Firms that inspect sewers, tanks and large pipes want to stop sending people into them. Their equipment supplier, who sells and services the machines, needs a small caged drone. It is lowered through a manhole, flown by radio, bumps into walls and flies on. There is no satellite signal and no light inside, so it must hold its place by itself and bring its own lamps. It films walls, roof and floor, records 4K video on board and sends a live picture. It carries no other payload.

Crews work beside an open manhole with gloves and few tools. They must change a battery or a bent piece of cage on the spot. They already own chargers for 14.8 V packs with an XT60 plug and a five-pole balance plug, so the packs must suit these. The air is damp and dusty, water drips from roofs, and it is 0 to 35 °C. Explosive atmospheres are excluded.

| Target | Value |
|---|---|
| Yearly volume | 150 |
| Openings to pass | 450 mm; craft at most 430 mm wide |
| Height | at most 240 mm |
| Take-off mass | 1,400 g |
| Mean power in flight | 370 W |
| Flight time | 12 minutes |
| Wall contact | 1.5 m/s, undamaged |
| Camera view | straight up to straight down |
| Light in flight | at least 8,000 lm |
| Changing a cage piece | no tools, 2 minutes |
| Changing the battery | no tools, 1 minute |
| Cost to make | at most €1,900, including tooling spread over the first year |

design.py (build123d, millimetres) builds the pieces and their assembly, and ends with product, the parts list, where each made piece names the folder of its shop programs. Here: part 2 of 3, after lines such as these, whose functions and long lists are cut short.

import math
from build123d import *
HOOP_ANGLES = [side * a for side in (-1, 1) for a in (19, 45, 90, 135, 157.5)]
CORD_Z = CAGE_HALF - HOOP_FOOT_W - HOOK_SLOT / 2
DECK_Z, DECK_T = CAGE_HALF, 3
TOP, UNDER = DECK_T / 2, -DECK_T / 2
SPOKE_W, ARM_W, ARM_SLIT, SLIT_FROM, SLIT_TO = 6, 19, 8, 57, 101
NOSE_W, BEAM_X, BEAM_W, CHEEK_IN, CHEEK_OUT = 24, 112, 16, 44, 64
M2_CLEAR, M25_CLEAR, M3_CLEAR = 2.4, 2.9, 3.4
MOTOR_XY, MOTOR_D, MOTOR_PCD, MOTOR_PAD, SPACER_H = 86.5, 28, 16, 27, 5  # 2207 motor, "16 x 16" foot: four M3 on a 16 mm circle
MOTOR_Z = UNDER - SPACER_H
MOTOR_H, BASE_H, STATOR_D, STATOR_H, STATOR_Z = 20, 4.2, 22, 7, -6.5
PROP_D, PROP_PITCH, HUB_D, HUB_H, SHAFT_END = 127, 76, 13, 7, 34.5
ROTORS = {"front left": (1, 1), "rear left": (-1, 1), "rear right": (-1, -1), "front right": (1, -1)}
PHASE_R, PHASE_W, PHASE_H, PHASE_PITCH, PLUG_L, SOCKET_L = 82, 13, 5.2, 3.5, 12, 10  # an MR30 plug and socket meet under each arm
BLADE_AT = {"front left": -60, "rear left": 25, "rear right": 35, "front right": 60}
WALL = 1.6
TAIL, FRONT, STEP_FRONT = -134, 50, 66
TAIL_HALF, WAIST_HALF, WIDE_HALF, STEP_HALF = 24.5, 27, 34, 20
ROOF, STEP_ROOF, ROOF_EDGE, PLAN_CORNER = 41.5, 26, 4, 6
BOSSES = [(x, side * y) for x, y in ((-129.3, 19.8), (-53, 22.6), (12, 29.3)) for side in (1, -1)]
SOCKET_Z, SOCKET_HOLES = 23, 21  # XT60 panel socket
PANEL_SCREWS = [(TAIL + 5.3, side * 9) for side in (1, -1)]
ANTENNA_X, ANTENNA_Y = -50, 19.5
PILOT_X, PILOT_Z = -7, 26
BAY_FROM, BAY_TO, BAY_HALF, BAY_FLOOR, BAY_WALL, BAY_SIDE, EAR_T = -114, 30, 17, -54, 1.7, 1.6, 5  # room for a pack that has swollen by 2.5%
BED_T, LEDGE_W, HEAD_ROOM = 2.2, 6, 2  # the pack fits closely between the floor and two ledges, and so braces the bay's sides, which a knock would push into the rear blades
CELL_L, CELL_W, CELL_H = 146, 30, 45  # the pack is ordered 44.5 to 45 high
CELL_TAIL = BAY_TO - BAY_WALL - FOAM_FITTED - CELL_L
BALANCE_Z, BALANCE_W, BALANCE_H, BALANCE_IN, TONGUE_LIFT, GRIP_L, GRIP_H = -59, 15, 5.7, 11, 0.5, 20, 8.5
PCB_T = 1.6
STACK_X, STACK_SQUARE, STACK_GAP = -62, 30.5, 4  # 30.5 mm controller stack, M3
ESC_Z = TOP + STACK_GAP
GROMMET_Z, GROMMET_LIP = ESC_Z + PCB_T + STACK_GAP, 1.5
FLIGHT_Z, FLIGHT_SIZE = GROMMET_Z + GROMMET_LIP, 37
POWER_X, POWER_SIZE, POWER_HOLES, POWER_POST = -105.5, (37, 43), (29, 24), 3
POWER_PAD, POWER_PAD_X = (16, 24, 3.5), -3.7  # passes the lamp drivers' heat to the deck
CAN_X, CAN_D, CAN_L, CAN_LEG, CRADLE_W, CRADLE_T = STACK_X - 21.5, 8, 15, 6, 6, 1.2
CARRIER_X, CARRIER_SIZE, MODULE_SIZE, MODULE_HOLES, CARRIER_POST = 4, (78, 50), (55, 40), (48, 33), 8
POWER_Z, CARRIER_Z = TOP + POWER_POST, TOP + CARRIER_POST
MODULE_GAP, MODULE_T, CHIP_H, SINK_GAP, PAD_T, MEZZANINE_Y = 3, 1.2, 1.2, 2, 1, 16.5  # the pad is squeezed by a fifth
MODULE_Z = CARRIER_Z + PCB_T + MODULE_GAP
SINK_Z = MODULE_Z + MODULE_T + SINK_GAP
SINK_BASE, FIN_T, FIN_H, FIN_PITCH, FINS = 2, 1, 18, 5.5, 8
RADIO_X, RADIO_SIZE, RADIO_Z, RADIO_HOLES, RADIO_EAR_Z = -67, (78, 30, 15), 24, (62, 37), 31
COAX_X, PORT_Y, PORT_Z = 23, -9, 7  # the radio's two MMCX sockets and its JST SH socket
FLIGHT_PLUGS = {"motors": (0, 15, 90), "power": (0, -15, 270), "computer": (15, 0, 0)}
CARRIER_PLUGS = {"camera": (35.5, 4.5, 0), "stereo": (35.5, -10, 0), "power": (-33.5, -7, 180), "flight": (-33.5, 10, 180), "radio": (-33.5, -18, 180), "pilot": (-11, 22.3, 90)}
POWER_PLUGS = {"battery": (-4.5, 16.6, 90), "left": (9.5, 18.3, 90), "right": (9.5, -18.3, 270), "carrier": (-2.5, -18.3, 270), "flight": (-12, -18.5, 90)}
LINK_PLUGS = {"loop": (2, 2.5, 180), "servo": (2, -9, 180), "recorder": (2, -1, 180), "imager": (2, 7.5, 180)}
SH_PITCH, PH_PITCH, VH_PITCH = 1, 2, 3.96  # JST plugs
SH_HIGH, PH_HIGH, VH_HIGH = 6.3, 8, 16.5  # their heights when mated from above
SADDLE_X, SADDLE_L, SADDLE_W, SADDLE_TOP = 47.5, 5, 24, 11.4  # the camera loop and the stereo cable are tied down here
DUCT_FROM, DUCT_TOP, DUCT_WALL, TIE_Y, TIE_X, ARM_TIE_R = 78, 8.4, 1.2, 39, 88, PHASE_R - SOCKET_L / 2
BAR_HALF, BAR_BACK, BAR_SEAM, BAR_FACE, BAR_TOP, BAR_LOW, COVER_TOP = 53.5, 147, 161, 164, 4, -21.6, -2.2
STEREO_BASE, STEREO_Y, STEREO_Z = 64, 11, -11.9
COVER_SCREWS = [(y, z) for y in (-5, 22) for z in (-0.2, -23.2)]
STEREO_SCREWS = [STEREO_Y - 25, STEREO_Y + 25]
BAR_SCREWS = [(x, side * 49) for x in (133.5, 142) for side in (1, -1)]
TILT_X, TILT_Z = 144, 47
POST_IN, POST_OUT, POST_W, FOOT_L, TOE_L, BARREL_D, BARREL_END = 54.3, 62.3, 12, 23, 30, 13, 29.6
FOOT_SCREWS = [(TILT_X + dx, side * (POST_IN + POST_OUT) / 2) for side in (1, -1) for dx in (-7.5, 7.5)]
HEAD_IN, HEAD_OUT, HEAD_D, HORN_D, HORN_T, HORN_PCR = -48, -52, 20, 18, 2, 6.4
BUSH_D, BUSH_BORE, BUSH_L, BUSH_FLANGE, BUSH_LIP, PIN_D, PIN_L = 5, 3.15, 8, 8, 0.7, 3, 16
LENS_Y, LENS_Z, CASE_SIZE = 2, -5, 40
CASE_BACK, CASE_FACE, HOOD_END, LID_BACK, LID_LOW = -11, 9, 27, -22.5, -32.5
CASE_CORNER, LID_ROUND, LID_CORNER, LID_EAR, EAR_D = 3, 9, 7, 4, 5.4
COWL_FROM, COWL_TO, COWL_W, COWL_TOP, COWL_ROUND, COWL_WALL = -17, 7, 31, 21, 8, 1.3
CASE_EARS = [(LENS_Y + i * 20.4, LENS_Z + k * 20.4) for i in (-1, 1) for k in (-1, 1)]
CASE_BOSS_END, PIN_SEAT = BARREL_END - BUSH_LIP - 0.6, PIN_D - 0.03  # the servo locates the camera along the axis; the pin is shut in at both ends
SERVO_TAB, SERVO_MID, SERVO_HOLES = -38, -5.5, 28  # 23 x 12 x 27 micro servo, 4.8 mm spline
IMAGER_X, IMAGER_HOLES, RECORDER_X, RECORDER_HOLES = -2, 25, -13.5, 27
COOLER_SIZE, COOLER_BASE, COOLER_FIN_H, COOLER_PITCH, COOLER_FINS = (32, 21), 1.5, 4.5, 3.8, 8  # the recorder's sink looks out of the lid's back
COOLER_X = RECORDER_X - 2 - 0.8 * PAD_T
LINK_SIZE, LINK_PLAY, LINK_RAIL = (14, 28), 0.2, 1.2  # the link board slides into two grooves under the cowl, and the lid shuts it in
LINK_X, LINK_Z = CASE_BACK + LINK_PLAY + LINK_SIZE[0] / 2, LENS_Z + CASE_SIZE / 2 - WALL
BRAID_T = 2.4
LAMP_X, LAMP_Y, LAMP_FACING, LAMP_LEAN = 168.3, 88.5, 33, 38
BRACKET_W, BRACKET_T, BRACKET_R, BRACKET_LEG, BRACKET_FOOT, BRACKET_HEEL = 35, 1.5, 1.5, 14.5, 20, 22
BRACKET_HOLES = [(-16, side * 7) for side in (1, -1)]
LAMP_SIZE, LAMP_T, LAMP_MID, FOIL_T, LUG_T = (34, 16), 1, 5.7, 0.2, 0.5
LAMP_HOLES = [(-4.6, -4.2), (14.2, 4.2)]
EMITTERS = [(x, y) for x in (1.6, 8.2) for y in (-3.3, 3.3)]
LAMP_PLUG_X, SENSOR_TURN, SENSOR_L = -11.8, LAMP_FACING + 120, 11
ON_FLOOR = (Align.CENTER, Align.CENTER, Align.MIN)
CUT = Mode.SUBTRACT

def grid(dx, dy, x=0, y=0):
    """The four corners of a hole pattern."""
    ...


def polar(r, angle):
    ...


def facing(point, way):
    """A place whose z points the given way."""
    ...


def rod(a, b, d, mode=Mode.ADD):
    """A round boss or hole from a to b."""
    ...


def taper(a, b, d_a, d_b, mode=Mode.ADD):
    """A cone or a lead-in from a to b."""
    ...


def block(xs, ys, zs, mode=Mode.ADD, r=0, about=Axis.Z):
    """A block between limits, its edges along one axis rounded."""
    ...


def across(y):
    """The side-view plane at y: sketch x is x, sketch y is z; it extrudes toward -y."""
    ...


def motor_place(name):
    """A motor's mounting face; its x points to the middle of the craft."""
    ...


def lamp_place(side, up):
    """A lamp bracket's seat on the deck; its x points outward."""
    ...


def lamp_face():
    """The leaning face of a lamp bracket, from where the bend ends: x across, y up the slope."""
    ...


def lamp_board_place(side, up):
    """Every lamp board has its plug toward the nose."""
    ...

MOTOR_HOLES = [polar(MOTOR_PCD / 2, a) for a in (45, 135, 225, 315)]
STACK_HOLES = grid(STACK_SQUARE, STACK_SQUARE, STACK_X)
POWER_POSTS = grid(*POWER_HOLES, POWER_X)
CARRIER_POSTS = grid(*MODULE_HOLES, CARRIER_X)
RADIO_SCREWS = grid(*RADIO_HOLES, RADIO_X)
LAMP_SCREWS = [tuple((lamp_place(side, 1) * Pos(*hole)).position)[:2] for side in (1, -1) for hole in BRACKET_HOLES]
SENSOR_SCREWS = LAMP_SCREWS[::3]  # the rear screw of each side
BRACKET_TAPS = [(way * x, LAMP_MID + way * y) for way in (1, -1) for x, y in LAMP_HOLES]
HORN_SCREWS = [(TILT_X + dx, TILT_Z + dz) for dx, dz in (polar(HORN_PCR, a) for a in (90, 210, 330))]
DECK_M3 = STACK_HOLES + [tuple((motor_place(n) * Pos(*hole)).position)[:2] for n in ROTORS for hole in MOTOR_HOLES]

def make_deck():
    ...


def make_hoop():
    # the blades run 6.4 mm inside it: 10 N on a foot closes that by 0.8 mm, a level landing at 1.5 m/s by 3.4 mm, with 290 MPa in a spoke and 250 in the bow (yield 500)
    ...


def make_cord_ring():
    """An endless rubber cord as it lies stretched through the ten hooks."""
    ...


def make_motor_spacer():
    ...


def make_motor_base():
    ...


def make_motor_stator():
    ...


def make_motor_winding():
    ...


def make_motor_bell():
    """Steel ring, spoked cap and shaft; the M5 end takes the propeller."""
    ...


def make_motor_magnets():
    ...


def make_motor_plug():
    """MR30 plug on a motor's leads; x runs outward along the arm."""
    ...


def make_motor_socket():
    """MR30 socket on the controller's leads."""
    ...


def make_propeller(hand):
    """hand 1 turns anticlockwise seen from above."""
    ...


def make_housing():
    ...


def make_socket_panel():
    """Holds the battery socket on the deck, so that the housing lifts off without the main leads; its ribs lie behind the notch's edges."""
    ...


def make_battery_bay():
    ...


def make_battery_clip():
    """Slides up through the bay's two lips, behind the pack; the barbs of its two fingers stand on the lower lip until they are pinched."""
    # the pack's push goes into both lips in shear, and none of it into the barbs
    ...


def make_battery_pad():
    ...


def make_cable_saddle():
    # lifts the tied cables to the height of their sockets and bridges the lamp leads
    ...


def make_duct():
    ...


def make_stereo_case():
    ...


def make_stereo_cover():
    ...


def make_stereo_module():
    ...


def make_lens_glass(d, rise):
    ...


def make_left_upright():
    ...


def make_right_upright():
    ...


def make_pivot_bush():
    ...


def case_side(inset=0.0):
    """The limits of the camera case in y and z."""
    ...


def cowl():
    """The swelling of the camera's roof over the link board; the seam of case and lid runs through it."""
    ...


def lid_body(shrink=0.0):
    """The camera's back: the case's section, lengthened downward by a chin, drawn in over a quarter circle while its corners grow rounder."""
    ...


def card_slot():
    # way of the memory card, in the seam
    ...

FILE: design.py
def make_camera_case():
    (right, left), (low, high) = case_side()
    crown, inner, groove = split(cowl(), Plane.YZ.offset(CASE_BACK), Keep.TOP), CASE_SIZE / 2 - WALL, LINK_SIZE[1] / 2 + LINK_PLAY
    link_end, link_top = LINK_X + LINK_SIZE[0] / 2 + LINK_PLAY, LINK_Z + PCB_T + 2 * LINK_PLAY
    lens = lambda x: (x, LENS_Y, LENS_Z)
    with BuildPart() as hood:
        rod(lens(CASE_FACE + 4), lens(HOOD_END), 26)
        fillet(hood.edges().group_by(Axis.X)[-1], 1.5)
        block((CASE_FACE + 9, HOOD_END), (right, left), (low, LENS_Z - 5.5), CUT)
    with BuildPart() as case:
        block((CASE_BACK, CASE_FACE), *case_side(), r=CASE_CORNER, about=Axis.X)
        fillet(case.edges().group_by(Axis.X)[-1], 2)
        add(crown)
        taper(lens(CASE_FACE), lens(CASE_FACE + 4), 34, 26)
        add(hood.part)
        rod(lens(CASE_FACE), lens(HOOD_END - 2.5), 20.5)
        rod(lens(HOOD_END - 2.5), lens(HOOD_END), 20.5, CUT)
        # servo box with its ribs
        with BuildSketch(across(right + 1)) as servo_box:
            with Locations((0, SERVO_MID)):
                Rectangle(16, 34)
            chamfer(servo_box.vertices(), 4.5)
        extrude(amount=right + 1 - SERVO_TAB)
        for k in range(10):
            block((7.5, 8.4), (SERVO_TAB + 0.4 + 1.6 * k, SERVO_TAB + 1.3 + 1.6 * k), (SERVO_MID - 12.4, SERVO_MID + 12.4))
        for y in (right - 2.4, right - 0.9):
            block((7.5, 8.9), (y - 0.45, y + 0.45), (SERVO_MID - 8.5, SERVO_MID + 10.5), r=0.4, about=Axis.X)
        rod((0, left - 1, 0), (0, CASE_BOSS_END, 0), BARREL_D)
        block((CASE_BACK, CASE_FACE - WALL), *case_side(WALL), CUT, 1.4, Axis.X)
        rod((0, left - 3.8, 0), (0, left, 0), 6)
        for y, z in CASE_EARS:
            rod((CASE_BACK, y, z), (CASE_BACK + 7, y, z), EAR_D)
            rod((CASE_BACK, y, z), (CASE_BACK + 5.5, y, z), 3, CUT)
        for y, z in grid(IMAGER_HOLES, IMAGER_HOLES, LENS_Y, LENS_Z):
            rod((IMAGER_X, y, z), (CASE_FACE - 1, y, z), 5)
            rod((IMAGER_X, y, z), (IMAGER_X + 6.5, y, z), 1.7, CUT)
        # room under the cowl, with the rails and grooves of the link board
        for way in (1, -1):
            block((CASE_BACK, CASE_FACE - 1), (LENS_Y + way * (groove - LINK_RAIL), LENS_Y + way * (inner + 0.5)), (LINK_Z - LINK_RAIL, LINK_Z + 0.5))
        with BuildSketch(across(LENS_Y + groove - LINK_RAIL)) as room:
            Polygon((CASE_BACK, LINK_Z - 1), (link_end, LINK_Z - 1), (link_end, COWL_TOP - COWL_WALL), (CASE_BACK, COWL_TOP - COWL_WALL), align=None)
            fillet(room.vertices().group_by(Axis.Y)[-1].sort_by(Axis.X)[-1], 4)
        extrude(amount=2 * (groove - LINK_RAIL), mode=CUT)
        with BuildSketch(across(LENS_Y + groove)):
            Polygon((CASE_BACK, LINK_Z - 0.4), (CASE_BACK + 1, LINK_Z), (link_end, LINK_Z), (link_end, link_top), (CASE_BACK + 1, link_top), (CASE_BACK, link_top + 0.4), align=None)
        extrude(amount=2 * groove, mode=CUT)
        # tongues that centre the lid
        block((CASE_BACK - 1.2, CASE_BACK + 2), (LENS_Y - 5, LENS_Y + 5), (LENS_Z - inner + 0.2, LENS_Z - inner + 1.2))
        block((CASE_BACK, CASE_BACK + 2), (LENS_Y - 5, LENS_Y + 5), (LENS_Z - inner - 0.5, LENS_Z - inner + 1))
        for way in (1, -1):
            block((CASE_BACK - 1.2, CASE_BACK), (LENS_Y + way * groove, LENS_Y + way * (inner - 2)), (LINK_Z - LINK_RAIL, LINK_Z - 0.2))
            block((CASE_BACK - 1.2, CASE_BACK + 2), (LENS_Y + way * (inner - 1.2), LENS_Y + way * (inner - 0.2)), (LENS_Z - 14, LENS_Z - 8))
            block((CASE_BACK, CASE_BACK + 2), (LENS_Y + way * (inner - 1), LENS_Y + way * (inner + 0.5)), (LENS_Z - 14, LENS_Z - 8))
            rod((0, SERVO_TAB, SERVO_MID + way * SERVO_HOLES / 2), (0, SERVO_TAB + 6.5, SERVO_MID + way * SERVO_HOLES / 2), 1.7, CUT)
        rod(lens(0), lens(HOOD_END), 17.3, CUT)
        block((-6.3, 6.3), (SERVO_TAB, right - 0.5), (SERVO_MID - 11.7, SERVO_MID + 11.7), CUT)
        block((-6.3, -2.5), (right - 1, right + WALL + 1), (-1, 5), CUT)  # way of the servo's lead and plug
        card_slot()
        rod((0, CASE_BOSS_END, 0), (0, CASE_BOSS_END - PIN_L / 2, 0), PIN_SEAT, CUT)
        taper((0, CASE_BOSS_END - 0.3, 0), (0, CASE_BOSS_END, 0), PIN_SEAT, PIN_D + 0.6, CUT)
    return case.part


def make_camera_lid():
    (right, left), (low, high) = case_side()
    skin, hollow, crown = lid_body(), lid_body(WALL), split(cowl(), Plane.YZ.offset(CASE_BACK), Keep.BOTTOM)
    wide, tall = ((COOLER_FINS - 1) * COOLER_PITCH + FIN_T) / 2 + 0.3, COOLER_SIZE[1] / 2 + 0.2
    posts = grid(RECORDER_HOLES, RECORDER_HOLES, LENS_Y, LENS_Z)
    # the room leaves the chin's front wall, the seat of the recorder's sink and the bosses standing
    with BuildPart() as room:
        add(hollow)
        block((CASE_BACK - WALL, CASE_BACK), (right, left), (LID_LOW, low + WALL), CUT)
        block((LID_BACK, COOLER_X - COOLER_BASE), (right, left), (LENS_Z - tall - 1.5, LENS_Z + tall + 1.5), CUT)
        for y, z in CASE_EARS[::2]:
            rod((LID_BACK, y, z), (CASE_BACK, y, z), EAR_D + 1.6, CUT)
        for y, z in posts:
            rod((LID_BACK, y, z), (RECORDER_X, y, z), 5, CUT)
    with BuildPart() as lid:
        add(skin)
        add(crown)
        add(room.part, mode=CUT)
        for y, z in CASE_EARS:
            rod((LID_BACK, y, z), (CASE_BACK - LID_EAR, y, z), EAR_D - 0.8, CUT)
            rod((CASE_BACK - LID_EAR, y, z), (CASE_BACK, y, z), EAR_D)
            rod((CASE_BACK - LID_EAR, y, z), (CASE_BACK, y, z), M2_CLEAR, CUT)
        block((LID_BACK - 1, COOLER_X), (LENS_Y - wide, LENS_Y + wide), (LENS_Z - tall, LENS_Z + tall), CUT)  # window of the sink
        for y, z in posts:
            rod((RECORDER_X - 5.8, y, z), (RECORDER_X, y, z), 1.7, CUT)
        card_slot()
    return lid.part


def make_imager():
    """Sensor board, lens holder (M12 x 0.5 inside) and lens barrel."""
    lens = lambda x: (x, LENS_Y, LENS_Z)
    with BuildPart() as imager:
        block((IMAGER_X - PCB_T, IMAGER_X), *case_side(5), r=2, about=Axis.X)
        block((IMAGER_X - PCB_T - 2, IMAGER_X), *case_side(14))
        rod(lens(IMAGER_X), lens(CASE_FACE - WALL - 1.2), 21)
        rod(lens(0), lens(HOOD_END - 3), 16.7)
        for y, z in grid(IMAGER_HOLES, IMAGER_HOLES, LENS_Y, LENS_Z):
            rod((IMAGER_X - PCB_T, y, z), (IMAGER_X, y, z), M2_CLEAR, CUT)
    return imager.part


def make_recorder():
    with BuildPart() as recorder:
        block((RECORDER_X, RECORDER_X + PCB_T), *case_side(3.8), r=2.5, about=Axis.X)
        block((RECORDER_X - 2, RECORDER_X), *case_side(12))
        block((RECORDER_X, RECORDER_X + PCB_T + 1.8), (LENS_Y + 2, LENS_Y + 16), (LENS_Z - 7, LENS_Z + 7))
        block((RECORDER_X, RECORDER_X + PCB_T + 2.5), (LENS_Y - 8, LENS_Y + 8), (LENS_Z - 14, LENS_Z - 10))
        for y, z in grid(RECORDER_HOLES, RECORDER_HOLES, LENS_Y, LENS_Z):
            rod((RECORDER_X, y, z), (RECORDER_X + PCB_T, y, z), M2_CLEAR, CUT)
    return recorder.part


def make_servo_case():
    with BuildPart() as servo:
        block((-6.1, 6.1), (SERVO_TAB + 18.5, SERVO_TAB - 4.5), (SERVO_MID - 11.5, SERVO_MID + 11.5), r=1, about=Axis.Y)
        block((-6.1, 6.1), (SERVO_TAB, SERVO_TAB - 2), (SERVO_MID - 16.3, SERVO_MID + 16.3), r=1, about=Axis.Y)
        rod((0, SERVO_TAB, 0), (0, SERVO_TAB - 8.5, 0), 11.6)
        rod((0, SERVO_TAB, -6.5), (0, SERVO_TAB - 8.5, -6.5), 5.6)
        rod((0, SERVO_TAB - 2, 0), (0, SERVO_TAB - 8.5, 0), 4.86, CUT)
        for way in (1, -1):
            rod((0, SERVO_TAB, SERVO_MID + way * SERVO_HOLES / 2), (0, SERVO_TAB - 2, SERVO_MID + way * SERVO_HOLES / 2), M2_CLEAR, CUT)
    return servo.part


def make_servo_output():
    with BuildPart() as output:
        rod((0, SERVO_TAB - 2.05, 0), (0, HEAD_OUT + 1, 0), 4.8)  # 25-tooth spline
        rod((0, HEAD_OUT + 1, 0), (0, HEAD_OUT + 7.5, 0), 2, CUT)
    return output.part


def make_servo_horn():
    with BuildPart() as horn:
        rod((0, HEAD_OUT, 0), (0, HEAD_OUT - HORN_T, 0), HORN_D)
        rod((0, HEAD_OUT, 0), (0, HEAD_IN + 0.8, 0), 7.4)
        rod((0, HEAD_OUT + 1, 0), (0, HEAD_IN + 0.8, 0), 4.8, CUT)
        rod((0, HEAD_OUT - HORN_T, 0), (0, HEAD_IN, 0), 2.2, CUT)
        for x, z in HORN_SCREWS:
            rod((x - TILT_X, HEAD_OUT, z - TILT_Z), (x - TILT_X, HEAD_OUT - HORN_T, z - TILT_Z), 1.9, CUT)
    return horn.part


# ---------------------------------------------------------------- lamps
def make_lamp_bracket():
    """Carries a lamp board; its foot, laid in thermal paste, passes the heat to the deck."""
    outer, face = BRACKET_R + BRACKET_T, lamp_face()
    with BuildPart() as bracket:
        with BuildSketch():
            Polygon(*[(x, side * y) for side in (1, -1) for x, y in ((-outer, BRACKET_W / 2), (-outer - 6, BRACKET_W / 2), (-BRACKET_FOOT, BRACKET_HEEL / 2))[::side]], align=None)
            with Locations(*BRACKET_HOLES):
                Circle(M25_CLEAR / 2, mode=CUT)
        extrude(amount=BRACKET_T)
        with BuildSketch(Plane.YZ.offset(-outer)):
            Rectangle(BRACKET_W, BRACKET_T, align=(Align.CENTER, Align.MIN))
        revolve(axis=Axis((-outer, 0, outer), (0, -1, 0)), revolution_arc=90 + LAMP_LEAN)
        with BuildSketch(face) as leg:
            Rectangle(BRACKET_W, BRACKET_LEG, align=(Align.CENTER, Align.MIN))
            fillet(leg.vertices().group_by(Axis.Y)[-1], 2.5)
            with Locations(*BRACKET_TAPS):
                Circle(0.8, mode=CUT)
        extrude(amount=-BRACKET_T)
    return bracket.part


def make_lamp_foil():
    # insulates the board's copper from the bracket
    return make_board(LAMP_SIZE, LAMP_HOLES, 1.8, FOIL_T)


def make_lamp_sensor():
    """A thermistor in a ring lug; its barrel lies along x."""
    with BuildPart() as sensor:
        rod((0, 0, 0), (0, 0, LUG_T), 4.8)
        block((0, 6), (-1.2, 1.2), (0, LUG_T))
        block((5.5, SENSOR_L), (-1.2, 1.2), (0, 2.4), r=0.5, about=Axis.X)
        rod((0, 0, 0), (0, 0, LUG_T), 2.7, CUT)
    return sensor.part


def make_board(size, holes, hole_d, thickness=PCB_T, corner=2):
    with BuildPart() as board:
        with BuildSketch():
            RectangleRounded(*size, corner)
            with Locations(*holes):
                Circle(hole_d / 2, mode=CUT)
        extrude(amount=thickness)
    return board.part


def make_lamp_board():
    return make_board(LAMP_SIZE, LAMP_HOLES, 1.8, LAMP_T)


def make_power_board():
    return make_board(POWER_SIZE, grid(*POWER_HOLES), 2.7)


def make_flight_board():
    return make_board((FLIGHT_SIZE, FLIGHT_SIZE), grid(STACK_SQUARE, STACK_SQUARE), 4, corner=3)


def make_carrier_board():
    return make_board(CARRIER_SIZE, grid(*MODULE_HOLES), 2.7, corner=3)


def make_link_board():
    with BuildPart() as board:
        with BuildSketch():
            RectangleRounded(*LINK_SIZE, 1.5)
        extrude(amount=PCB_T)
    return board.part


def make_emitter():
    with BuildPart() as emitter:
        Box(5, 5, 0.7, align=ON_FLOOR)
        Cylinder(2.2, 0.9, align=ON_FLOOR)
    return emitter.part


def make_lamp_plug():
    """JST PH side-entry socket with its plug in it."""
    with BuildPart() as plug:
        block((-4.2, 1.8), (-3.95, 3.95), (0, 5.5))
        block((1.8, 3.4), (-3.95, 3.95), (0, 2.5))
        block((-6.6, -4.2), (-2.9, 2.9), (0.6, 5.1))
        block((-4.2, -0.5), (-1.6, 1.6), (4.9, 5.5), CUT)
    return plug.part


# ---------------------------------------------------------------- electronics
def fin_section(width, base, fins, pitch, height):
    with BuildSketch() as section:
        Rectangle(width, base, align=(Align.CENTER, Align.MIN))
        with GridLocations(pitch, 0, fins, 1):
            Rectangle(FIN_T, base + height, align=(Align.CENTER, Align.MIN))
        fillet(section.vertices(), 0.3)
    return section.sketch


def sink_section():
    return fin_section(MODULE_SIZE[0], SINK_BASE, FINS, FIN_PITCH, FIN_H)


def cooler_section():
    return fin_section(COOLER_SIZE[0], COOLER_BASE, COOLER_FINS, COOLER_PITCH, COOLER_FIN_H)


def make_recorder_sink():
    # the squeezed pad presses its flanges on their seat in the lid
    section = cooler_section()
    with BuildPart() as sink:
        extrude(across(0) * section, amount=COOLER_SIZE[1] / 2, both=True)
    return sink.part


def make_heat_sink():
    # its fins run from one set of louvres to the other
    section = sink_section()
    with BuildPart() as sink:
        extrude(across(0) * section, amount=MODULE_SIZE[1] / 2, both=True)
        for x, y in grid(*MODULE_HOLES):
            rod((x, y, 0), (x, y, SINK_BASE), M25_CLEAR, CUT)
    return sink.part


def make_computer():
    with BuildPart() as module:
        add(make_board(MODULE_SIZE, grid(*MODULE_HOLES), 2.7, MODULE_T, 3))
        block((-7.5, 7.5), (-7.5, 7.5), (MODULE_T, MODULE_T + CHIP_H))
        for way in (1, -1):
            block((way * 11, way * 21), (-7, 7), (MODULE_T, MODULE_T + 1))
            block((-8, 8), (way * MEZZANINE_Y - 1.5, way * MEZZANINE_Y + 1.5), (-0.7, 0))  # mezzanine plugs
    return module.part


def make_thermal_pad(length, width, thickness):
    with BuildPart() as pad:
        Box(length, width, thickness, align=ON_FLOOR)
    return pad.part


def make_motor_controller():
    with BuildPart() as controller:
        block((-23, 20), (-18.5, 18.5), (0, PCB_T), r=3)
        with Locations((0, 0, PCB_T)):
            with GridLocations(6, 7, 4, 3):
                Box(5, 6, 1, align=ON_FLOOR)
        block((-5, 5), (12.5, 16), (PCB_T, PCB_T + 2.9))
        for x, y in grid(STACK_SQUARE, STACK_SQUARE):
            rod((x, y, 0), (x, y, PCB_T), 3.2, CUT)
    return controller.part


def make_capacitor():
    """Bulk capacitor, lying behind the stack on its two bent legs."""
    with BuildPart() as capacitor:
        rod((-1.6, 0, CAN_LEG), (-CAN_L, 0, CAN_LEG), CAN_D)
        fillet(capacitor.edges().filter_by(GeomType.CIRCLE), 0.5)
        for side in (1, -1):
            block((-2, 0.4), (side * 1.4, side * 2.1), (CAN_LEG - 0.35, CAN_LEG + 0.35))
            block((-0.3, 0.4), (side * 1.4, side * 2.1), (0, CAN_LEG))
            block((-0.3, 4), (side * 1.4, side * 2.1), (0, 0.7))
    return capacitor.part


def make_capacitor_cradle():
    """Lies under the power board's front nuts; the capacitor is bedded in its trough with silicone."""
    axis_z, half = ESC_Z + CAN_LEG - POWER_Z, CRADLE_W / 2
    with BuildPart() as cradle:
        with BuildSketch():
            SlotCenterToCenter(POWER_HOLES[1], CRADLE_W, rotation=90)
            with GridLocations(0, POWER_HOLES[1], 1, 2):
                Circle(M25_CLEAR / 2, mode=CUT)
        extrude(amount=CRADLE_T)
        block((-half, half), (-CAN_D / 2 - 1.3, CAN_D / 2 + 1.3), (0, axis_z))
        rod((-half, 0, axis_z), (half, 0, axis_z), CAN_D + 0.2, CUT)
    return cradle.part


def make_radio():
    length, width, height = RADIO_SIZE
    ear = RADIO_EAR_Z - RADIO_Z
    with BuildPart() as radio:
        block((-length / 2, length / 2), (-width / 2, width / 2), (0, height), r=3)
        for k in range(-3, 4):
            block((8 - length / 2, length / 2 - 8), (3.4 * k - 0.8, 3.4 * k + 0.8), (0, 2), CUT)  # cooling grooves, down in the draught
        for side in (1, -1):
            rod((COAX_X, side * (width / 2 - 1), 3), (COAX_X, side * (width / 2 + 2), 3), 3.5)
        block((length / 2 - 1, length / 2 + 1.5), (PORT_Y - 3, PORT_Y + 6), (PORT_Z - 1.5, PORT_Z + 1.5))
        for x, y in grid(*RADIO_HOLES):
            block((x - 3, x + 3), (y * 0.7, y + math.copysign(3, y)), (ear, ear + 2), r=2)
            rod((x, y, ear), (x, y, ear + 2), M2_CLEAR, CUT)
    return radio.part


def make_antenna():
    """A whip that leaves the roof upright and bends over along +x."""
    with BuildPart() as whip:
        with BuildLine() as path:
            Line((0, 0, -4), (0, 0, 2))
            bend = TangentArc((0, 0, 2), (6, 0, 15), tangent=(0, 0, 1))
            Line(bend @ 1, bend @ 1 + (bend % 1) * 38)
        with BuildSketch(Plane.XY.offset(-4)):
            Circle(0.9)
        sweep(path=path.wire())
        rod((0, 0, -WALL - 1), (0, 0, -WALL - 3), 3.2)  # crimped ferrule behind the grommet
    return whip.part


def make_grommet(bore, waist, flange, grip, lip):
    with BuildPart() as grommet:
        with BuildSketch(Plane.XZ):
            Polygon(*[(d / 2, z) for d, z in ((bore, 0), (flange, 0), (flange, lip), (waist, lip), (waist, lip + grip), (flange, lip + grip), (flange, 2 * lip + grip), (bore, 2 * lip + grip))], align=None)
        revolve(axis=Axis.Z)
    return grommet.part


def make_battery():
    with BuildPart() as battery:
        block((0, CELL_L), (-CELL_W / 2, CELL_W / 2), (0, CELL_H))
        fillet(battery.edges(), 2.5)
    return battery.part


def make_power_socket():
    """XT60 panel socket; its flange lies behind the panel."""
    with BuildPart() as socket:
        block((0, 3), (-13.5, 13.5), (-5.5, 5.5), r=3, about=Axis.X)
        block((-WALL - 3, 5), (-7.8, 7.8), (-4.1, 4.1), r=1.5, about=Axis.X)
        block((-WALL - 3, 1), (-6.9, 6.9), (-3.2, 3.2), CUT, 1, Axis.X)
        for side in (1, -1):
            rod((5, side * 3.6, 0), (7.5, side * 3.6, 0), 4.2)
            rod((0, side * SOCKET_HOLES / 2, 0), (3, side * SOCKET_HOLES / 2, 0), 2.5, CUT)
    return socket.part


def make_power_plug():
    with BuildPart() as plug:
        block((-WALL - 3, 0.9), (-6.92, 6.92), (-3.22, 3.22), r=1, about=Axis.X)
        block((-WALL - 11, -WALL - 3), (-7.8, 7.8), (-4.1, 4.1), r=1.5, about=Axis.X)
    return plug.part


def make_balance_plug():
    with BuildPart() as plug:
        block((-1, BALANCE_IN), (-BALANCE_W / 2, BALANCE_W / 2), (-BALANCE_H / 2, BALANCE_H / 2))
        chamfer(plug.edges().group_by(Axis.X)[-1], 0.8)
        block((-GRIP_L, -0.5), (-8.3, 8.3), (-GRIP_H / 2, GRIP_H / 2), r=1.5, about=Axis.X)
        block((0.5, 2.7), (-2, 2), (-BALANCE_H / 2, 1.2 - BALANCE_H / 2), CUT)  # window over a contact
    return plug.part


def make_pilot_light():
    with BuildPart() as light:
        rod((0, 0, 0), (0, 0, 1), 3.8)
        rod((0, 0, 1), (0, 0, 5.1), 3)
        fillet(light.edges().group_by(Axis.Z)[-1], 1.45)
        for side in (1, -1):
            block((side * 1, side * 1.5), (-0.25, 0.25), (-4, 0))
    return light.part


# ---------------------------------------------------------------- standard parts
def make_screw(d, length, head_d, head_h, key=0.0):
    """A button head with a hexagon socket (key across flats), or a pan head with a cross recess."""
    with BuildPart() as screw:
        with BuildSketch(Plane.XZ):
            with BuildLine():
                rim = head_h * (0.15 if key else 0.45)
                Polyline((head_d * 0.25, head_h), (0, head_h), (0, -length), (d * 0.38, -length), (d / 2, d * 0.12 - length), (d / 2, 0), (head_d / 2, 0), (head_d / 2, rim))
                RadiusArc((head_d * 0.25, head_h), (head_d / 2, rim), head_d * 0.45)
            make_face()
        revolve(axis=Axis.Z)
        with BuildSketch(Plane.XY.offset(head_h)):
            if key:
                RegularPolygon(key / 2, 6, major_radius=False)
            else:
                Rectangle(head_d * 0.55, d * 0.22)
                Rectangle(d * 0.22, head_d * 0.55)
        extrude(amount=-0.6 * head_h, mode=CUT)
    return screw.part


def make_lock_nut(d, flats, body, height):
    with BuildPart() as nut:
        with BuildSketch():
            RegularPolygon(flats / 2, 6, major_radius=False)
        extrude(amount=body)
        taper((0, 0, body), (0, 0, height), flats * 0.94, flats * 0.8)
        rod((0, 0, 0), (0, 0, height), d, CUT)
    return nut.part


def make_sleeve(bore, outside, z0, z1):
    """An insert, a spacer or a bearing ring."""
    with BuildPart() as sleeve:
        rod((0, 0, z0), (0, 0, z1), outside)
        rod((0, 0, z0), (0, 0, z1), bore, CUT)
    return sleeve.part


def make_standoff(height):
    with BuildPart() as standoff:
        with BuildSketch():
            RegularPolygon(2.25, 6, major_radius=False)
            Circle(1.25, mode=CUT)
        extrude(amount=height)
    return standoff.part


def make_pin():
    with BuildPart() as pin:
        rod((0, 0, 0), (0, 0, PIN_L), PIN_D)
        chamfer(pin.edges().filter_by(GeomType.CIRCLE), 0.3)
    return pin.part


def make_o_ring():
    # keeps dust from passing the lens barrel, squeezed by a fifth; the case itself is not sealed
    with BuildPart() as ring:
        Torus(17 / 2 + 0.75, 0.75)
    return ring.part


def make_tie(width, low, high, below=None):
    """A cable tie, drawn tight round a section that is width along y; below."""
    half = [(width / 2, high), (width / 2, low)] + ([(below[0] / 2, below[1])] if below else [])
    with BuildSketch(Plane.YZ) as section:
        Polygon(*half[::-1], *[(-y, z) for y, z in half], align=None)
    with BuildPart() as tie:
        extrude(offset(section.sketch, 0.9, mode=Mode.PRIVATE), amount=1.25, both=True)
        block((-2, 2), (width / 2, width / 2 + 3.5), (high - 3, high + 1.2), r=0.6, about=Axis.X)
        extrude(section.sketch, amount=3, both=True, mode=CUT)
    return tie.part


if __name__ == "__main__":
    UP, DOWN, AHEAD, ASTERN, LEFT, RIGHT = (0, 0, 1), (0, 0, -1), (1, 0, 0), (-1, 0, 0), (0, 1, 0), (0, -1, 0)
    craft = Pos(0, 0, DECK_Z)
    gimbal = craft * Pos(TILT_X, 0, TILT_Z)
    at = lambda x, y, z, way=UP: craft * facing((x, y, z), way)
    cam = lambda x, y, z, way=UP: gimbal * facing((x, y, z), way)
    motors = [craft * motor_place(name) for name in ROTORS]

    hubs = [craft * Pos(i * MOTOR_XY, k * MOTOR_XY, MOTOR_Z - MOTOR_H) * Rot(0, 0, BLADE_AT[name]) for name, (i, k) in ROTORS.items()]
    LAMPS = [(side, up) for side in (1, -1) for up in (1, -1)]
    lamps = [craft * lamp_board_place(*lamp) for lamp in LAMPS]
    sensors = [Pos(x, y, UNDER - BRACKET_T) * Rot(0, 0, math.copysign(SENSOR_TURN, y)) * Rot(180, 0, 0) for x, y in SENSOR_SCREWS]
    arms = [craft * Rot(0, 0, math.degrees(math.atan2(k, i))) for i, k in ROTORS.values()]
    hoops = [craft * Rot(0, 0, a) * Rot(90, 0, 0) for a in HOOP_ANGLES]

    button_25 = lambda length: make_screw(2.5, length, 4.7, 1.4, 1.5)
    button_3 = lambda length: make_screw(3, length, 5.7, 1.65, 2)
    pan_2 = lambda length: make_screw(2, length, 4, 1.6)
    hoop, cord, motor_spacer, bracket, lamp_board = make_hoop(), make_cord_ring(), make_motor_spacer(), make_lamp_bracket(), make_lamp_board()
    base, stator, winding, bell, magnets = make_motor_base(), make_motor_stator(), make_motor_winding(), make_motor_bell(), make_motor_magnets()
    outer_ring, inner_ring = make_sleeve(5.7, 9, -4, 0), make_sleeve(4, 5.6, -4, 0)
    clockwise, anticlockwise = make_propeller(-1), make_propeller(1)
    prop_nut, stack_nut, nut_25 = make_lock_nut(5, 8, 4.7, 6.2), make_lock_nut(3, 5.5, 2.4, 4), make_lock_nut(2.5, 5, 2, 2.75)
    motor_screw, stack_screw = button_3(12), button_3(22)
    screw_5, screw_6, screw_8, screw_10, screw_12, screw_14 = (button_25(length) for length in (5, 6, 8, 10, 12, 14))
    lid_screw, radio_screw, spline_screw, horn_screw = pan_2(8), pan_2(6), pan_2(8), make_screw(1.7, 6, 3.2, 1.4)
    lamp_screw, small_screw, board_screw = make_screw(1.6, 3, 3.2, 1.3), make_screw(1.7, 5, 3.2, 1.4), make_screw(2.2, 6.5, 4.2, 1.8)
    insert_25, insert_2 = make_sleeve(2.5, 3.5, -4, 0), make_sleeve(2, 3, -4, 0)
    stack_spacer, module_spacer, sink_spacer = make_sleeve(3.2, 5.5, 0, STACK_GAP), make_sleeve(2.7, 4.5, 0, MODULE_GAP), make_sleeve(2.7, 4.5, 0, SINK_GAP)
    power_spacer, tall_post, thermal_pad = make_sleeve(2.7, 4.5, 0, POWER_POST), make_standoff(CARRIER_POST), make_thermal_pad(15, 15, PAD_T)
    motor_plug, motor_socket, lamp_foil, lamp_sensor = make_motor_plug(), make_motor_socket(), make_lamp_foil(), make_lamp_sensor()
    damper, roof_grommet = make_grommet(3, 4, 5.8, PCB_T, GROMMET_LIP), make_grommet(1.5, 4, 5.6, WALL, 1)
    emitter, lamp_plug, antenna, fisheye = make_emitter(), make_lamp_plug(), make_antenna(), make_lens_glass(4.4, 0.9)
    arm_tie, beam_tie = make_tie(ARM_W, UNDER, TOP, (PHASE_W, UNDER - PHASE_H)), make_tie(BEAM_W, UNDER, DUCT_TOP)

    assembly = Compound(children=[
        craft * make_deck(),  # Deck-1
        *[place * hoop for place in hoops[:-1]],  # Hoop
        hoops[-1] * hoop,  # Pale hoop-1
        *[craft * Pos(0, 0, up * CORD_Z) * cord for up in (1, -1)],  # Cord ring
        *[place * motor_spacer for place in motors],  # Motor spacer
        *[place * base for place in motors],  # Motor base
        *[place * stator for place in motors],  # Motor stator
        *[place * winding for place in motors],  # Motor winding
        *[place * bell for place in motors],  # Motor bell
        *[place * magnets for place in motors],  # Motor magnets
        *[place * Pos(0, 0, z) * outer_ring for place in motors for z in (-2.5, -10.5)],  # Motor bearing outer
        *[place * Pos(0, 0, z) * inner_ring for place in motors for z in (-2.5, -10.5)],  # Motor bearing inner
        *[at(x, y, TOP) * motor_screw for x, y in DECK_M3[4:]],  # Motor screw
        *[place * clockwise for place in hubs[0::2]],  # Clockwise propeller
        *[place * anticlockwise for place in hubs[1::2]],  # Anticlockwise propeller
        *[place * facing((0, 0, -HUB_H), DOWN) * prop_nut for place in hubs],  # Propeller nut
        *[place * Pos(PHASE_R, 0, UNDER) * motor_plug for place in arms],  # Motor plug
        *[place * Pos(PHASE_R, 0, UNDER) * motor_socket for place in arms],  # Motor socket
        *[place * Pos(ARM_TIE_R, 0) * arm_tie for place in arms],  # Arm tie
        *[at(x, y, UNDER, DOWN) * stack_screw for x, y in STACK_HOLES],  # Stack screw
        *[at(x, y, TOP) * stack_spacer for x, y in STACK_HOLES],  # Stack spacer
        craft * Pos(STACK_X, 0, ESC_Z) * make_motor_controller(),  # Motor controller-1
        craft * Pos(CAN_X, 0, ESC_Z + PCB_T) * make_capacitor(),  # Bulk capacitor-1
        craft * Pos(STACK_X, 0, FLIGHT_Z) * make_flight_board(),  # Flight board-1
        *[at(x, y, GROMMET_Z) * damper for x, y in STACK_HOLES],  # Damping grommet
        *[at(x, y, z) * stack_nut for z in (ESC_Z + PCB_T, FLIGHT_Z + PCB_T + GROMMET_LIP) for x, y in STACK_HOLES],  # Stack nut
        *[at(x, y, UNDER, DOWN) * screw_14 for x, y in POWER_POSTS],  # Power board screw
        *[at(x, y, TOP) * power_spacer for x, y in POWER_POSTS],  # Power spacer
        craft * Pos(POWER_X + POWER_PAD_X, 0, TOP) * make_thermal_pad(*POWER_PAD),  # Power pad-1
        craft * Pos(POWER_X, 0, POWER_Z) * make_power_board(),  # Power board-1
        craft * Pos(POWER_POSTS[0][0], 0, POWER_Z + PCB_T) * make_capacitor_cradle(),  # Capacitor cradle-1
        *[at(x, y, POWER_Z + PCB_T + (CRADLE_T if x > POWER_X else 0)) * nut_25 for x, y in POWER_POSTS],  # Power board nut
        *[at(x, y, TOP) * tall_post for x, y in CARRIER_POSTS],  # Tall standoff
        *[at(x, y, UNDER, DOWN) * screw_6 for x, y in CARRIER_POSTS],  # Standoff screw
        craft * Pos(CARRIER_X, 0, CARRIER_Z) * make_carrier_board(),  # Carrier board-1
        *[at(x, y, CARRIER_Z + PCB_T) * module_spacer for x, y in CARRIER_POSTS],  # Module spacer
        craft * Pos(CARRIER_X, 0, MODULE_Z) * make_computer(),  # Computer-1
        *[at(x, y, MODULE_Z + MODULE_T) * sink_spacer for x, y in CARRIER_POSTS],  # Sink spacer
        *[place * thermal_pad for place in (at(CARRIER_X, 0, SINK_Z - PAD_T), cam(COOLER_X, LENS_Y, LENS_Z, AHEAD))],  # Thermal pad
        craft * Pos(CARRIER_X, 0, SINK_Z) * make_heat_sink(),  # Heat sink-1
        *[at(x, y, SINK_Z + SINK_BASE) * screw_14 for x, y in CARRIER_POSTS],  # Sink screw
        craft * make_housing(),  # Housing-1
        *[at(x, y, TOP, DOWN) * insert_25 for x, y in BOSSES],  # Housing insert
        *[at(x, y, UNDER - EAR_T, DOWN) * screw_12 for x, y in BOSSES],  # Housing screw
        craft * Pos(RADIO_X, 0, RADIO_Z) * make_radio(),  # Radio-1
        *[at(x, y, RADIO_EAR_Z + 2, DOWN) * insert_2 for x, y in RADIO_SCREWS],  # Radio insert
        *[at(x, y, RADIO_EAR_Z, DOWN) * radio_screw for x, y in RADIO_SCREWS],  # Radio screw
        *[at(ANTENNA_X, side * ANTENNA_Y, ROOF - WALL - 1) * roof_grommet for side in (1, -1)],  # Antenna grommet
        *[craft * Pos(ANTENNA_X, side * ANTENNA_Y, ROOF) * Rot(0, 0, side * 105) * antenna for side in (1, -1)],  # Antenna
        at(PILOT_X, WIDE_HALF - WALL - 1, PILOT_Z, LEFT) * make_pilot_light(),  # Pilot light-1
        craft * make_socket_panel(),  # Socket panel-1
        *[at(x, y, TOP, DOWN) * insert_25 for x, y in PANEL_SCREWS],  # Panel insert
        *[at(x, y, UNDER, DOWN) * screw_8 for x, y in PANEL_SCREWS],  # Panel screw
        craft * Pos(TAIL + WALL, 0, SOCKET_Z) * make_power_socket(),  # Power socket-1
        *[at(TAIL, side * SOCKET_HOLES / 2, SOCKET_Z, ASTERN) * screw_5 for side in (1, -1)],  # Socket screw
        craft * Pos(TAIL + WALL, 0, SOCKET_Z) * make_power_plug(),  # Power plug-1
        craft * make_battery_bay(),  # Battery bay-1
        craft * Pos(BAY_TO - BAY_WALL, 0, BAY_FLOOR + BED_T + CELL_H / 2) * make_battery_pad(),  # Battery pad-1
        craft * Pos(CELL_TAIL, 0, BAY_FLOOR + BED_T) * make_battery(),  # Battery-1
        craft * make_battery_clip(),  # Battery clip-1
        craft * Pos(BAY_FROM, 0, BALANCE_Z) * make_balance_plug(),  # Balance plug-1
        craft * make_cable_saddle(),  # Cable saddle-1
        craft * Pos(SADDLE_X, 0) * make_tie(SADDLE_W, UNDER, SADDLE_TOP + BRAID_T + 0.2),  # Loop tie-1
        craft * make_duct(),  # Cable duct-1
        *[craft * Pos(BEAM_X, side * TIE_Y) * Rot(0, 0, 90) * beam_tie for side in (1, -1)],  # Beam tie
        craft * Pos(TIE_X, 0) * make_tie(NOSE_W, UNDER, DUCT_TOP),  # Nose tie-1
        craft * make_stereo_case(),  # Stereo case-1
        craft * make_stereo_module(),  # Stereo module-1
        *[at(BAR_FACE - 1.8, STEREO_Y + way * STEREO_BASE / 2, STEREO_Z, AHEAD) * fisheye for way in (1, -1)],  # Stereo lens
        *[at(BAR_BACK, y, STEREO_Z, ASTERN) * screw_8 for y in STEREO_SCREWS],  # Stereo screw
        craft * make_stereo_cover(),  # Stereo cover-1
        *[at(BAR_SEAM + 1.5, y, z, AHEAD) * small_screw for y, z in COVER_SCREWS],  # Cover screw
        *[at(x, y, UNDER) * insert_25 for x, y in BAR_SCREWS],  # Bar insert
        *[at(x, y, TOP) * screw_8 for x, y in BAR_SCREWS],  # Bar screw
        craft * make_left_upright(),  # Left upright-1
        craft * make_right_upright(),  # Right upright-1
        *[at(x, y, TOP, DOWN) * insert_25 for x, y in FOOT_SCREWS],  # Foot insert
        *[at(x, y, UNDER, DOWN) * screw_8 for x, y in FOOT_SCREWS],  # Foot screw
        cam(0, BARREL_END, 0, LEFT) * make_pivot_bush(),  # Pivot bush-1
        cam(0, CASE_BOSS_END - PIN_L / 2, 0, LEFT) * make_pin(),  # Pivot pin-1
        gimbal * make_camera_case(),  # Camera case-1
        *[cam(CASE_BACK, y, z, ASTERN) * insert_2 for y, z in CASE_EARS],  # Case insert
        cam(CASE_FACE - WALL - 0.6, LENS_Y, LENS_Z, AHEAD) * make_o_ring(),  # Lens seal-1
        gimbal * make_imager(),  # Imager-1
        cam(HOOD_END - 3, LENS_Y, LENS_Z, AHEAD) * make_lens_glass(15, 2.6),  # Camera lens-1
        *[cam(IMAGER_X - PCB_T, y, z, ASTERN) * board_screw for y, z in grid(IMAGER_HOLES, IMAGER_HOLES, LENS_Y, LENS_Z)],  # Imager screw
        gimbal * make_camera_lid(),  # Camera lid-1
        gimbal * Location(Plane((COOLER_X, LENS_Y, LENS_Z), x_dir=LEFT, z_dir=ASTERN)) * make_recorder_sink(),  # Recorder sink-1
        gimbal * make_recorder(),  # Recorder-1
        *[cam(RECORDER_X + PCB_T, y, z, AHEAD) * board_screw for y, z in grid(RECORDER_HOLES, RECORDER_HOLES, LENS_Y, LENS_Z)],  # Recorder screw
        *[cam(CASE_BACK - LID_EAR, y, z, ASTERN) * lid_screw for y, z in CASE_EARS],  # Lid screw
        gimbal * Pos(LINK_X, LENS_Y, LINK_Z) * make_link_board(),  # Link board-1
        gimbal * make_servo_case(),  # Servo case-1
        gimbal * make_servo_output(),  # Servo output-1
        *[cam(0, SERVO_TAB - 2, SERVO_MID + way * SERVO_HOLES / 2, RIGHT) * board_screw for way in (1, -1)],  # Servo screw
        gimbal * make_servo_horn(),  # Servo horn-1
        cam(0, HEAD_OUT - HORN_T, 0, RIGHT) * spline_screw,  # Spline screw-1
        *[at(x, HEAD_OUT - HORN_T, z, RIGHT) * horn_screw for x, z in HORN_SCREWS],  # Horn screw
        *[craft * lamp_place(*lamp) * bracket for lamp in LAMPS],  # Lamp bracket
        *[place * Pos(0, 0, -FOIL_T) * lamp_foil for place in lamps],  # Lamp foil
        *[place * lamp_board for place in lamps],  # Lamp board
        *[place * Pos(x, y, LAMP_T) * emitter for place in lamps for x, y in EMITTERS],  # Emitter
        *[place * Pos(LAMP_PLUG_X, 0, LAMP_T) * lamp_plug for place in lamps],  # Lamp plug
        *[place * Pos(x, y, LAMP_T) * lamp_screw for place in lamps for x, y in LAMP_HOLES],  # Lamp screw
        *[at(x, y, TOP + BRACKET_T) * screw_10 for x, y in LAMP_SCREWS],  # Bracket screw
        *[craft * place * lamp_sensor for place in sensors],  # Lamp sensor
        *[at(x, y, UNDER - BRACKET_T - (LUG_T if (x, y) in SENSOR_SCREWS else 0), DOWN) * nut_25 for x, y in LAMP_SCREWS],  # Bracket nut
    ])

    # ------------------------------------------------------------ wiring
    def lead(d, colour, *stations):
        """A cable through stations (x, y, z), each with its heading if given; "camera" first puts one on the camera."""
        through = []
        for station in stations:
            body, place, station = ("camera", gimbal, station[1:]) if station[0] == "camera" else ("frame", craft, station)
            through.append([body, [round(v, 2) for v in (place * Pos(*station[:3])).position], *[list(way) for way in station[3:]]])
        return {"d": d, "finish": f"{colour} plastic", "through": through}

    def plug_at(plugs, name, board_x, board_z, out=3.0, rise=1.5, aside=0.0):
        """The mouth of a socket on a board."""
        x, y, angle = plugs[name]
        (dx, dy), (sx, sy) = polar(out, angle), polar(aside, angle + 90)
        return board_x + x + dx + sx, y + dy + sy, board_z + PCB_T + rise

    flight = lambda name: plug_at(FLIGHT_PLUGS, name, STACK_X, FLIGHT_Z)
    carrier = lambda name, **more: plug_at(CARRIER_PLUGS, name, CARRIER_X, CARRIER_Z, **more)
    power = lambda name, rise, aside=0.0: plug_at(POWER_PLUGS, name, POWER_X, POWER_Z, 0, rise, aside)
    link = lambda name, out, rise: Vector(plug_at(LINK_PLUGS, name, LINK_X, LINK_Z, out, rise)) + (0, LENS_Y, 0)
    under_link = lambda name: link(name, 2.6, -PCB_T - 1.5)
    POLES, LOOM_Z = ((1, "#c8341f"), (-1, "black")), TOP + 0.8

    def phase(name, k):
        """From a motor to its plug, and from the socket up through the slit in the arm and an arch of the housing to the controller."""
        i, side = ROTORS[name]
        arm = lambda r, z, pitch=1.8: (*(Rot(0, 0, math.degrees(math.atan2(side, i))) * Pos(r, side * pitch * k, z)).position,)
        inward, pad, pole = (-i, -side, 0), side * (9 + 2.2 * k), UNDER - PHASE_H / 2
        tail, socket = lead(1.6, "black", (*arm(109.2, MOTOR_Z - 2), inward), (*arm(PHASE_R + PLUG_L, pole, PHASE_PITCH), inward)), (*arm(PHASE_R - SOCKET_L, pole, PHASE_PITCH), inward)
        if i > 0:
            return tail, lead(1.6, "black", socket, (*arm(58, 3), inward), (*arm(44, 3), inward), (4, pad, 3.9, ASTERN), (-30, pad, 4), (STACK_X + 18, pad, ESC_Z - 0.8, ASTERN))
        return tail, lead(1.6, "black", socket, arm(62, 2.6, 1.6), (-40.8 - 1.6 * k, side * (30.6 - 0.9 * k), 3, (0.48, -side * 0.88, 0)), (-35.5 - 1.6 * k, side * 18, 5.2, (0, -side, 0.25)),
                          (STACK_X + 18, pad, ESC_Z + PCB_T + 0.8, ASTERN))

    def loom(side, lane):
        """One of a side's six lanes: through the duct, under the boards and up beside the stack to its plug on the power board."""
        beam, nose, floor, (x, y, z) = BEAM_X + 3 - 1.2 * lane, side * (2.6 + 1.2 * lane), side * (0.6 + 1.2 * lane), power("left" if side > 0 else "right", PH_HIGH, side * (2.5 - lane) * PH_PITCH)
        return [(beam, side * 53, LOOM_Z, (0, -side, 0)), (beam, side * 18, LOOM_Z, (0, -side, 0)), (99, nose, LOOM_Z, ASTERN), (74, nose, LOOM_Z, ASTERN), (52, floor, LOOM_Z, ASTERN),
                (-54 + 1.2 * lane, floor, LOOM_Z, ASTERN), (-69 + 1.7 * lane, side * 15, LOOM_Z, (-0.6, side * 0.8, 0)), (-78 + 0.8 * lane, side * 21, 4 + 1.2 * lane, (-0.8, 0, 0.6)),
                (x + 6, side * 21, z + 2.8, (-0.9, 0, 0.45)), (x, y, z, DOWN)]

    def lamp_lead(side, up, pole):
        """From a lamp's plug round the upright into the loom."""
        board = lamp_board_place(side, up)
        mouth = (board * Pos(LAMP_PLUG_X - 6.6, PH_PITCH * (pole - 0.5), LAMP_T + 2.8)).position
        return lead(1.1, "#7a1c1c" if pole else "black", (*mouth, tuple((board * Pos(-1, 0)).position - board.position)), (mouth.X - 2.5, side * (65.3 + pole), up * 8.5), (158, side * (63.6 + 1.2 * pole), up * 3.2),
                    (144, side * (64.6 + 1.2 * pole), up * LOOM_Z), (125, side * (65.6 + 1.2 * pole), LOOM_Z + 0.7 + 0.7 * up), *loom(side, (up > 0) * 2 + pole))

    def sensor_lead(place, pole):
        side, end = math.copysign(1, place.position.Y), place * Pos(SENSOR_L, pole - 0.5, 1.2)
        return lead(0.8, "black", (*end.position, tuple((end * Pos(1, 0)).position - end.position)), (122 - pole, side * (81 + pole), 0), *loom(side, 4 + pole))

    def count(name, first, last=None):
        """Names of copies: the first so many, or from first to last."""
        return [f"{name}-{k}" for k in (range(1, first + 1) if last is None else range(first, last + 1))]

    def motor_parts(k):
        fixed = [f"Motor base-{k}", f"Motor stator-{k}", f"Motor winding-{k}", *count("Motor bearing outer", 2 * k - 1, 2 * k)]
        return fixed, [f"Motor bell-{k}", f"Motor magnets-{k}", *count("Motor bearing inner", 2 * k - 1, 2 * k)]

    def put(copies, way=None, travel=20, **more):
        return {"put": [copies] if isinstance(copies, str) else copies, **({"from": list(way), "travel": travel} if way else {}), **more}

    def made(name, material, finish, **more):
        return {name: {"folder": name.lower().replace(" ", "_"), "material": material, "finish": finish, **more}}

    def bought(name, what, finish=None, material=None, grams=None, **more):
        return {name: {"bought": what, **{k: v for k, v in (("finish", finish), ("material", material), ("grams", grams)) if v}, **more}}

    def tapped(d, pitch, a, b, male=False):
        return {"male": male, "d": d, "pitch": pitch, "from": list(a), "to": list(b)}

    PROPELLERS = ["Clockwise propeller-1", "Anticlockwise propeller-1", "Clockwise propeller-2", "Anticlockwise propeller-2"]
    HOOPS = count("Hoop", 9) + ["Pale hoop-1"]
    MOTOR, SERVO = "brushless outrunner motor 2207, 1950 rpm/V, 14.8 V, 40 A peak", "micro servo 23 x 12 x 27, metal gears, 180 degrees, 5 V, 0.2 N m"
    STEREO, CAMERA = "stereo tracking camera module, 64 mm base, USB, 5 V 1.5 W", "camera module 12 MP with 1.9 mm lens, 5 V 1 W"
    NYLON, BLACK = "#26272a plastic", "blackened steel"
    lamp_way = lambda k: tuple((lamps[k] * Pos(0, 0, 1)).position - lamps[k].position)
    rotor_show = lambda turns: {f"{name} rotor": (-1) ** (k + 1) * 360 * turns for k, name in enumerate(ROTORS)}

    product = {
        "name": "Caged confined-space inspection quadcopter",
        "yearly": 150,
        "pieces": {
            **made("Deck", "aluminium 7075-T6", "black anodised"),
            **made("Hoop", "aluminium 7075-T6", "black anodised"),
            "Pale hoop": {"folder": "hoop", "material": "aluminium 7075-T6", "finish": "#7f9a7c anodised"},
            **{k: v for name in ("Housing", "Socket panel", "Battery bay", "Battery clip", "Motor spacer", "Capacitor cradle", "Cable duct", "Cable saddle", "Stereo case", "Stereo cover",
                                 "Left upright", "Right upright", "Camera case", "Camera lid") for k, v in made(name, "PA12", NYLON).items()},
            **made("Pivot bush", "acetal (POM)", "black plastic"),
            **made("Lamp bracket", "aluminium 5052-H32", "black anodised"),
            **made("Heat sink", "aluminium 6063-T6", "black anodised"),
            **made("Recorder sink", "aluminium 6063-T6", "black anodised"),
            **made("Lamp board", "FR4", "black plastic"),
            **made("Link board", "FR4", "black plastic"),
            **made("Carrier board", "FR4", "black plastic"),
            **made("Power board", "FR4", "green plastic"),
            **made("Flight board", "FR4", "green plastic"),
            **bought("Cord ring", "endless rubber cord 3 x 90 bore, EPDM 70 Shore, stretched", "black rubber", "rubber EPDM", 2.5),
            **bought("Motor base", MOTOR, "black anodised", "aluminium 7075-T6", 4.5, threads=[tapped(3, 0.5, (x, y, 0), (x, y, -BASE_H)) for x, y in MOTOR_HOLES]),
            **bought("Motor stator", MOTOR, "dark grey paint", "electrical steel M270-35A", 8),
            **bought("Motor winding", MOTOR, "copper", "copper", 5.5),
            **bought("Motor bell", MOTOR, "#5c564f paint", "stainless steel 420", 9, threads=[tapped(5, 0.8, (0, 0, -SHAFT_END), (0, 0, -MOTOR_H - 4), True)]),
            **bought("Motor magnets", MOTOR, "nickel", "sintered steel", 4),
            **bought("Motor bearing outer", MOTOR, "steel", "bearing steel 100Cr6", 0.7),
            **bought("Motor bearing inner", MOTOR, "steel", "bearing steel 100Cr6", 0.3),
            **bought("Motor plug", "MR30 plug, three poles, 30 A", "#2b2b2b plastic", "PA6", 1.2),
            **bought("Motor socket", "MR30 socket, three poles, 30 A", "#2b2b2b plastic", "PA6", 1.2),
            **bought("Clockwise propeller", "three-blade propeller 127 x 76, clockwise, 5 mm bore", "#15171b plastic", "PC", 3.8),
            **bought("Anticlockwise propeller", "three-blade propeller 127 x 76, anticlockwise, 5 mm bore", "#15171b plastic", "PC", 3.8),
            **bought("Motor controller", "four-channel brushless motor controller 45 A a channel with current limit, 14.8 V, 30.5 mm holes, coated", "#1c2a44 plastic", "FR4", 14),
            **bought("Bulk capacitor", "electrolytic capacitor 470 uF 35 V, low ESR", "#2b2b66 plastic", "aluminium 1050-H14", 1.5),
            **bought("Computer", "vision computer module 55 x 40 with graphics processor, 5 V 6 W", "#1f5a36 plastic", "FR4", 14),
            **bought("Thermal pad", "self-adhesive thermal pad 15 x 15 x 1", "#8fa3b8 rubber", "silicone", 0.6),
            **bought("Power pad", "self-adhesive soft thermal pad 16 x 24 x 3.5, 3 W/mK", "#8fa3b8 rubber", "silicone", 3.5),
            **bought("Lamp foil", "insulating thermal foil 34 x 16 x 0.2, 3 W/mK, punched", "#8fa3b8 rubber", "silicone", 0.2),
            **bought("Lamp sensor", "NTC thermistor 10k in an M2.5 ring lug", "nickel", "copper", 0.3),
            **bought("Radio", "2.4 GHz video and control radio unit, 12 V 4 W", "dark grey paint", "aluminium 6061-T6", 58),
            **bought("Antenna", "2.4 GHz coaxial whip antenna with ferrule", "black plastic", "PVC", 1),
            **bought("Antenna grommet", "grommet 1.5 x 4 for a 1.6 mm wall", "black rubber", "rubber EPDM", 0.1),
            **bought("Damping grommet", "M3 damping grommet for a 4 mm hole", "#3f6fc4 rubber", "silicone", 0.1),
            **bought("Pilot light", "LED 3", "white plastic"),
            **bought("Power socket", "XT60 panel socket, 60 A", "#e0a31c plastic", "PA6", 5, threads=[tapped(2.5, 0.45, (0, side * SOCKET_HOLES / 2, 0), (3, side * SOCKET_HOLES / 2, 0)) for side in (1, -1)]),
            **bought("Battery", "LiPo battery 4S 14.8 V 5000 mAh 25C, with XT60 and balance leads and a 100 A fuse under its wrap", "#5b8fd9 plastic", "PVC", 475),
            **bought("Battery pad", "self-adhesive soft polyurethane foam pad 24 x 30 x 8, 20 kPa at 30%", "black rubber", "foam", 0.6),
            **bought("Power plug", "XT60 plug, 60 A", "#e0a31c plastic", "PA6", 4),
            **bought("Balance plug", "five-pole balance plug in its grip", "#e8e2d6 plastic", "PA6", 1),
            **bought("Stereo module", STEREO, "#303236 plastic", "aluminium 6061-T6", 24, threads=[tapped(2.5, 0.45, (BAR_BACK + 5, y, STEREO_Z), (BAR_BACK + 10, y, STEREO_Z)) for y in STEREO_SCREWS]),
            **bought("Stereo lens", STEREO, "#4b525c plastic", "glass", 0.1),
            **bought("Imager", CAMERA, "#101012 plastic", "aluminium 6061-T6", 14),
            **bought("Camera lens", CAMERA, "#1b1630 plastic", "glass", 0.8),
            **bought("Recorder", "4K recorder board with memory card, 5 V 2 W", "#1f5a36 plastic", "FR4", 9),
            **bought("Lens seal", "ORING 17x1.5", "black rubber"),
            **bought("Servo case", SERVO, "#202124 plastic", "PA6-GF30", 13),
            **bought("Servo output", SERVO, "brass", "brass C360", 1, threads=[tapped(2, 0.4, (0, HEAD_OUT + 1, 0), (0, HEAD_OUT + 7.5, 0))]),
            **bought("Servo horn", "round servo horn 18 mm, 25-tooth spline", "#eceaf0 plastic", "PA6", 0.7),
            **bought("Emitter", "white power LED 5050, 2.8 V 1.4 A, 625 lm", "#f3c27a plastic", "silicone", 0.1),
            **bought("Lamp plug", "JST PH two-pole socket with plug, 2 A", "#efe3d8 plastic", "PA6", 0.5),
            **bought("Arm tie", "cable tie 2.5 x 100", "black plastic", "PA6", 0.2),
            **bought("Beam tie", "cable tie 2.5 x 100", "black plastic", "PA6", 0.2),
            **bought("Loop tie", "cable tie 2.5 x 100", "black plastic", "PA6", 0.2),
            **bought("Nose tie", "cable tie 2.5 x 100", "black plastic", "PA6", 0.2),
            **bought("Stack spacer", "spacer 3.2 x 5.5 x 4, aluminium", "aluminium", "aluminium 6061-T6", 0.2),
            **bought("Module spacer", "spacer 2.7 x 4.5 x 3, aluminium", "aluminium", "aluminium 6061-T6", 0.1),
            **bought("Sink spacer", "spacer 2.7 x 4.5 x 2, aluminium", "aluminium", "aluminium 6061-T6", 0.1),
            **bought("Power spacer", "spacer 2.7 x 4.5 x 3, aluminium", "aluminium", "aluminium 6061-T6", 0.1),
            **bought("Tall standoff", "hexagon standoff M2.5 x 8, aluminium", "aluminium", "aluminium 6061-T6", 0.3, threads=[tapped(2.5, 0.45, (0, 0, 0), (0, 0, CARRIER_POST))]),
            **bought("Pivot pin", "ISO2338 3x16"),
            **bought("Propeller nut", "ISO7040 M5"),
            **bought("Stack nut", "ISO10511 M3"),
            **bought("Bracket nut", "ISO10511 M2.5", BLACK),
            **bought("Power board nut", "ISO10511 M2.5", BLACK),
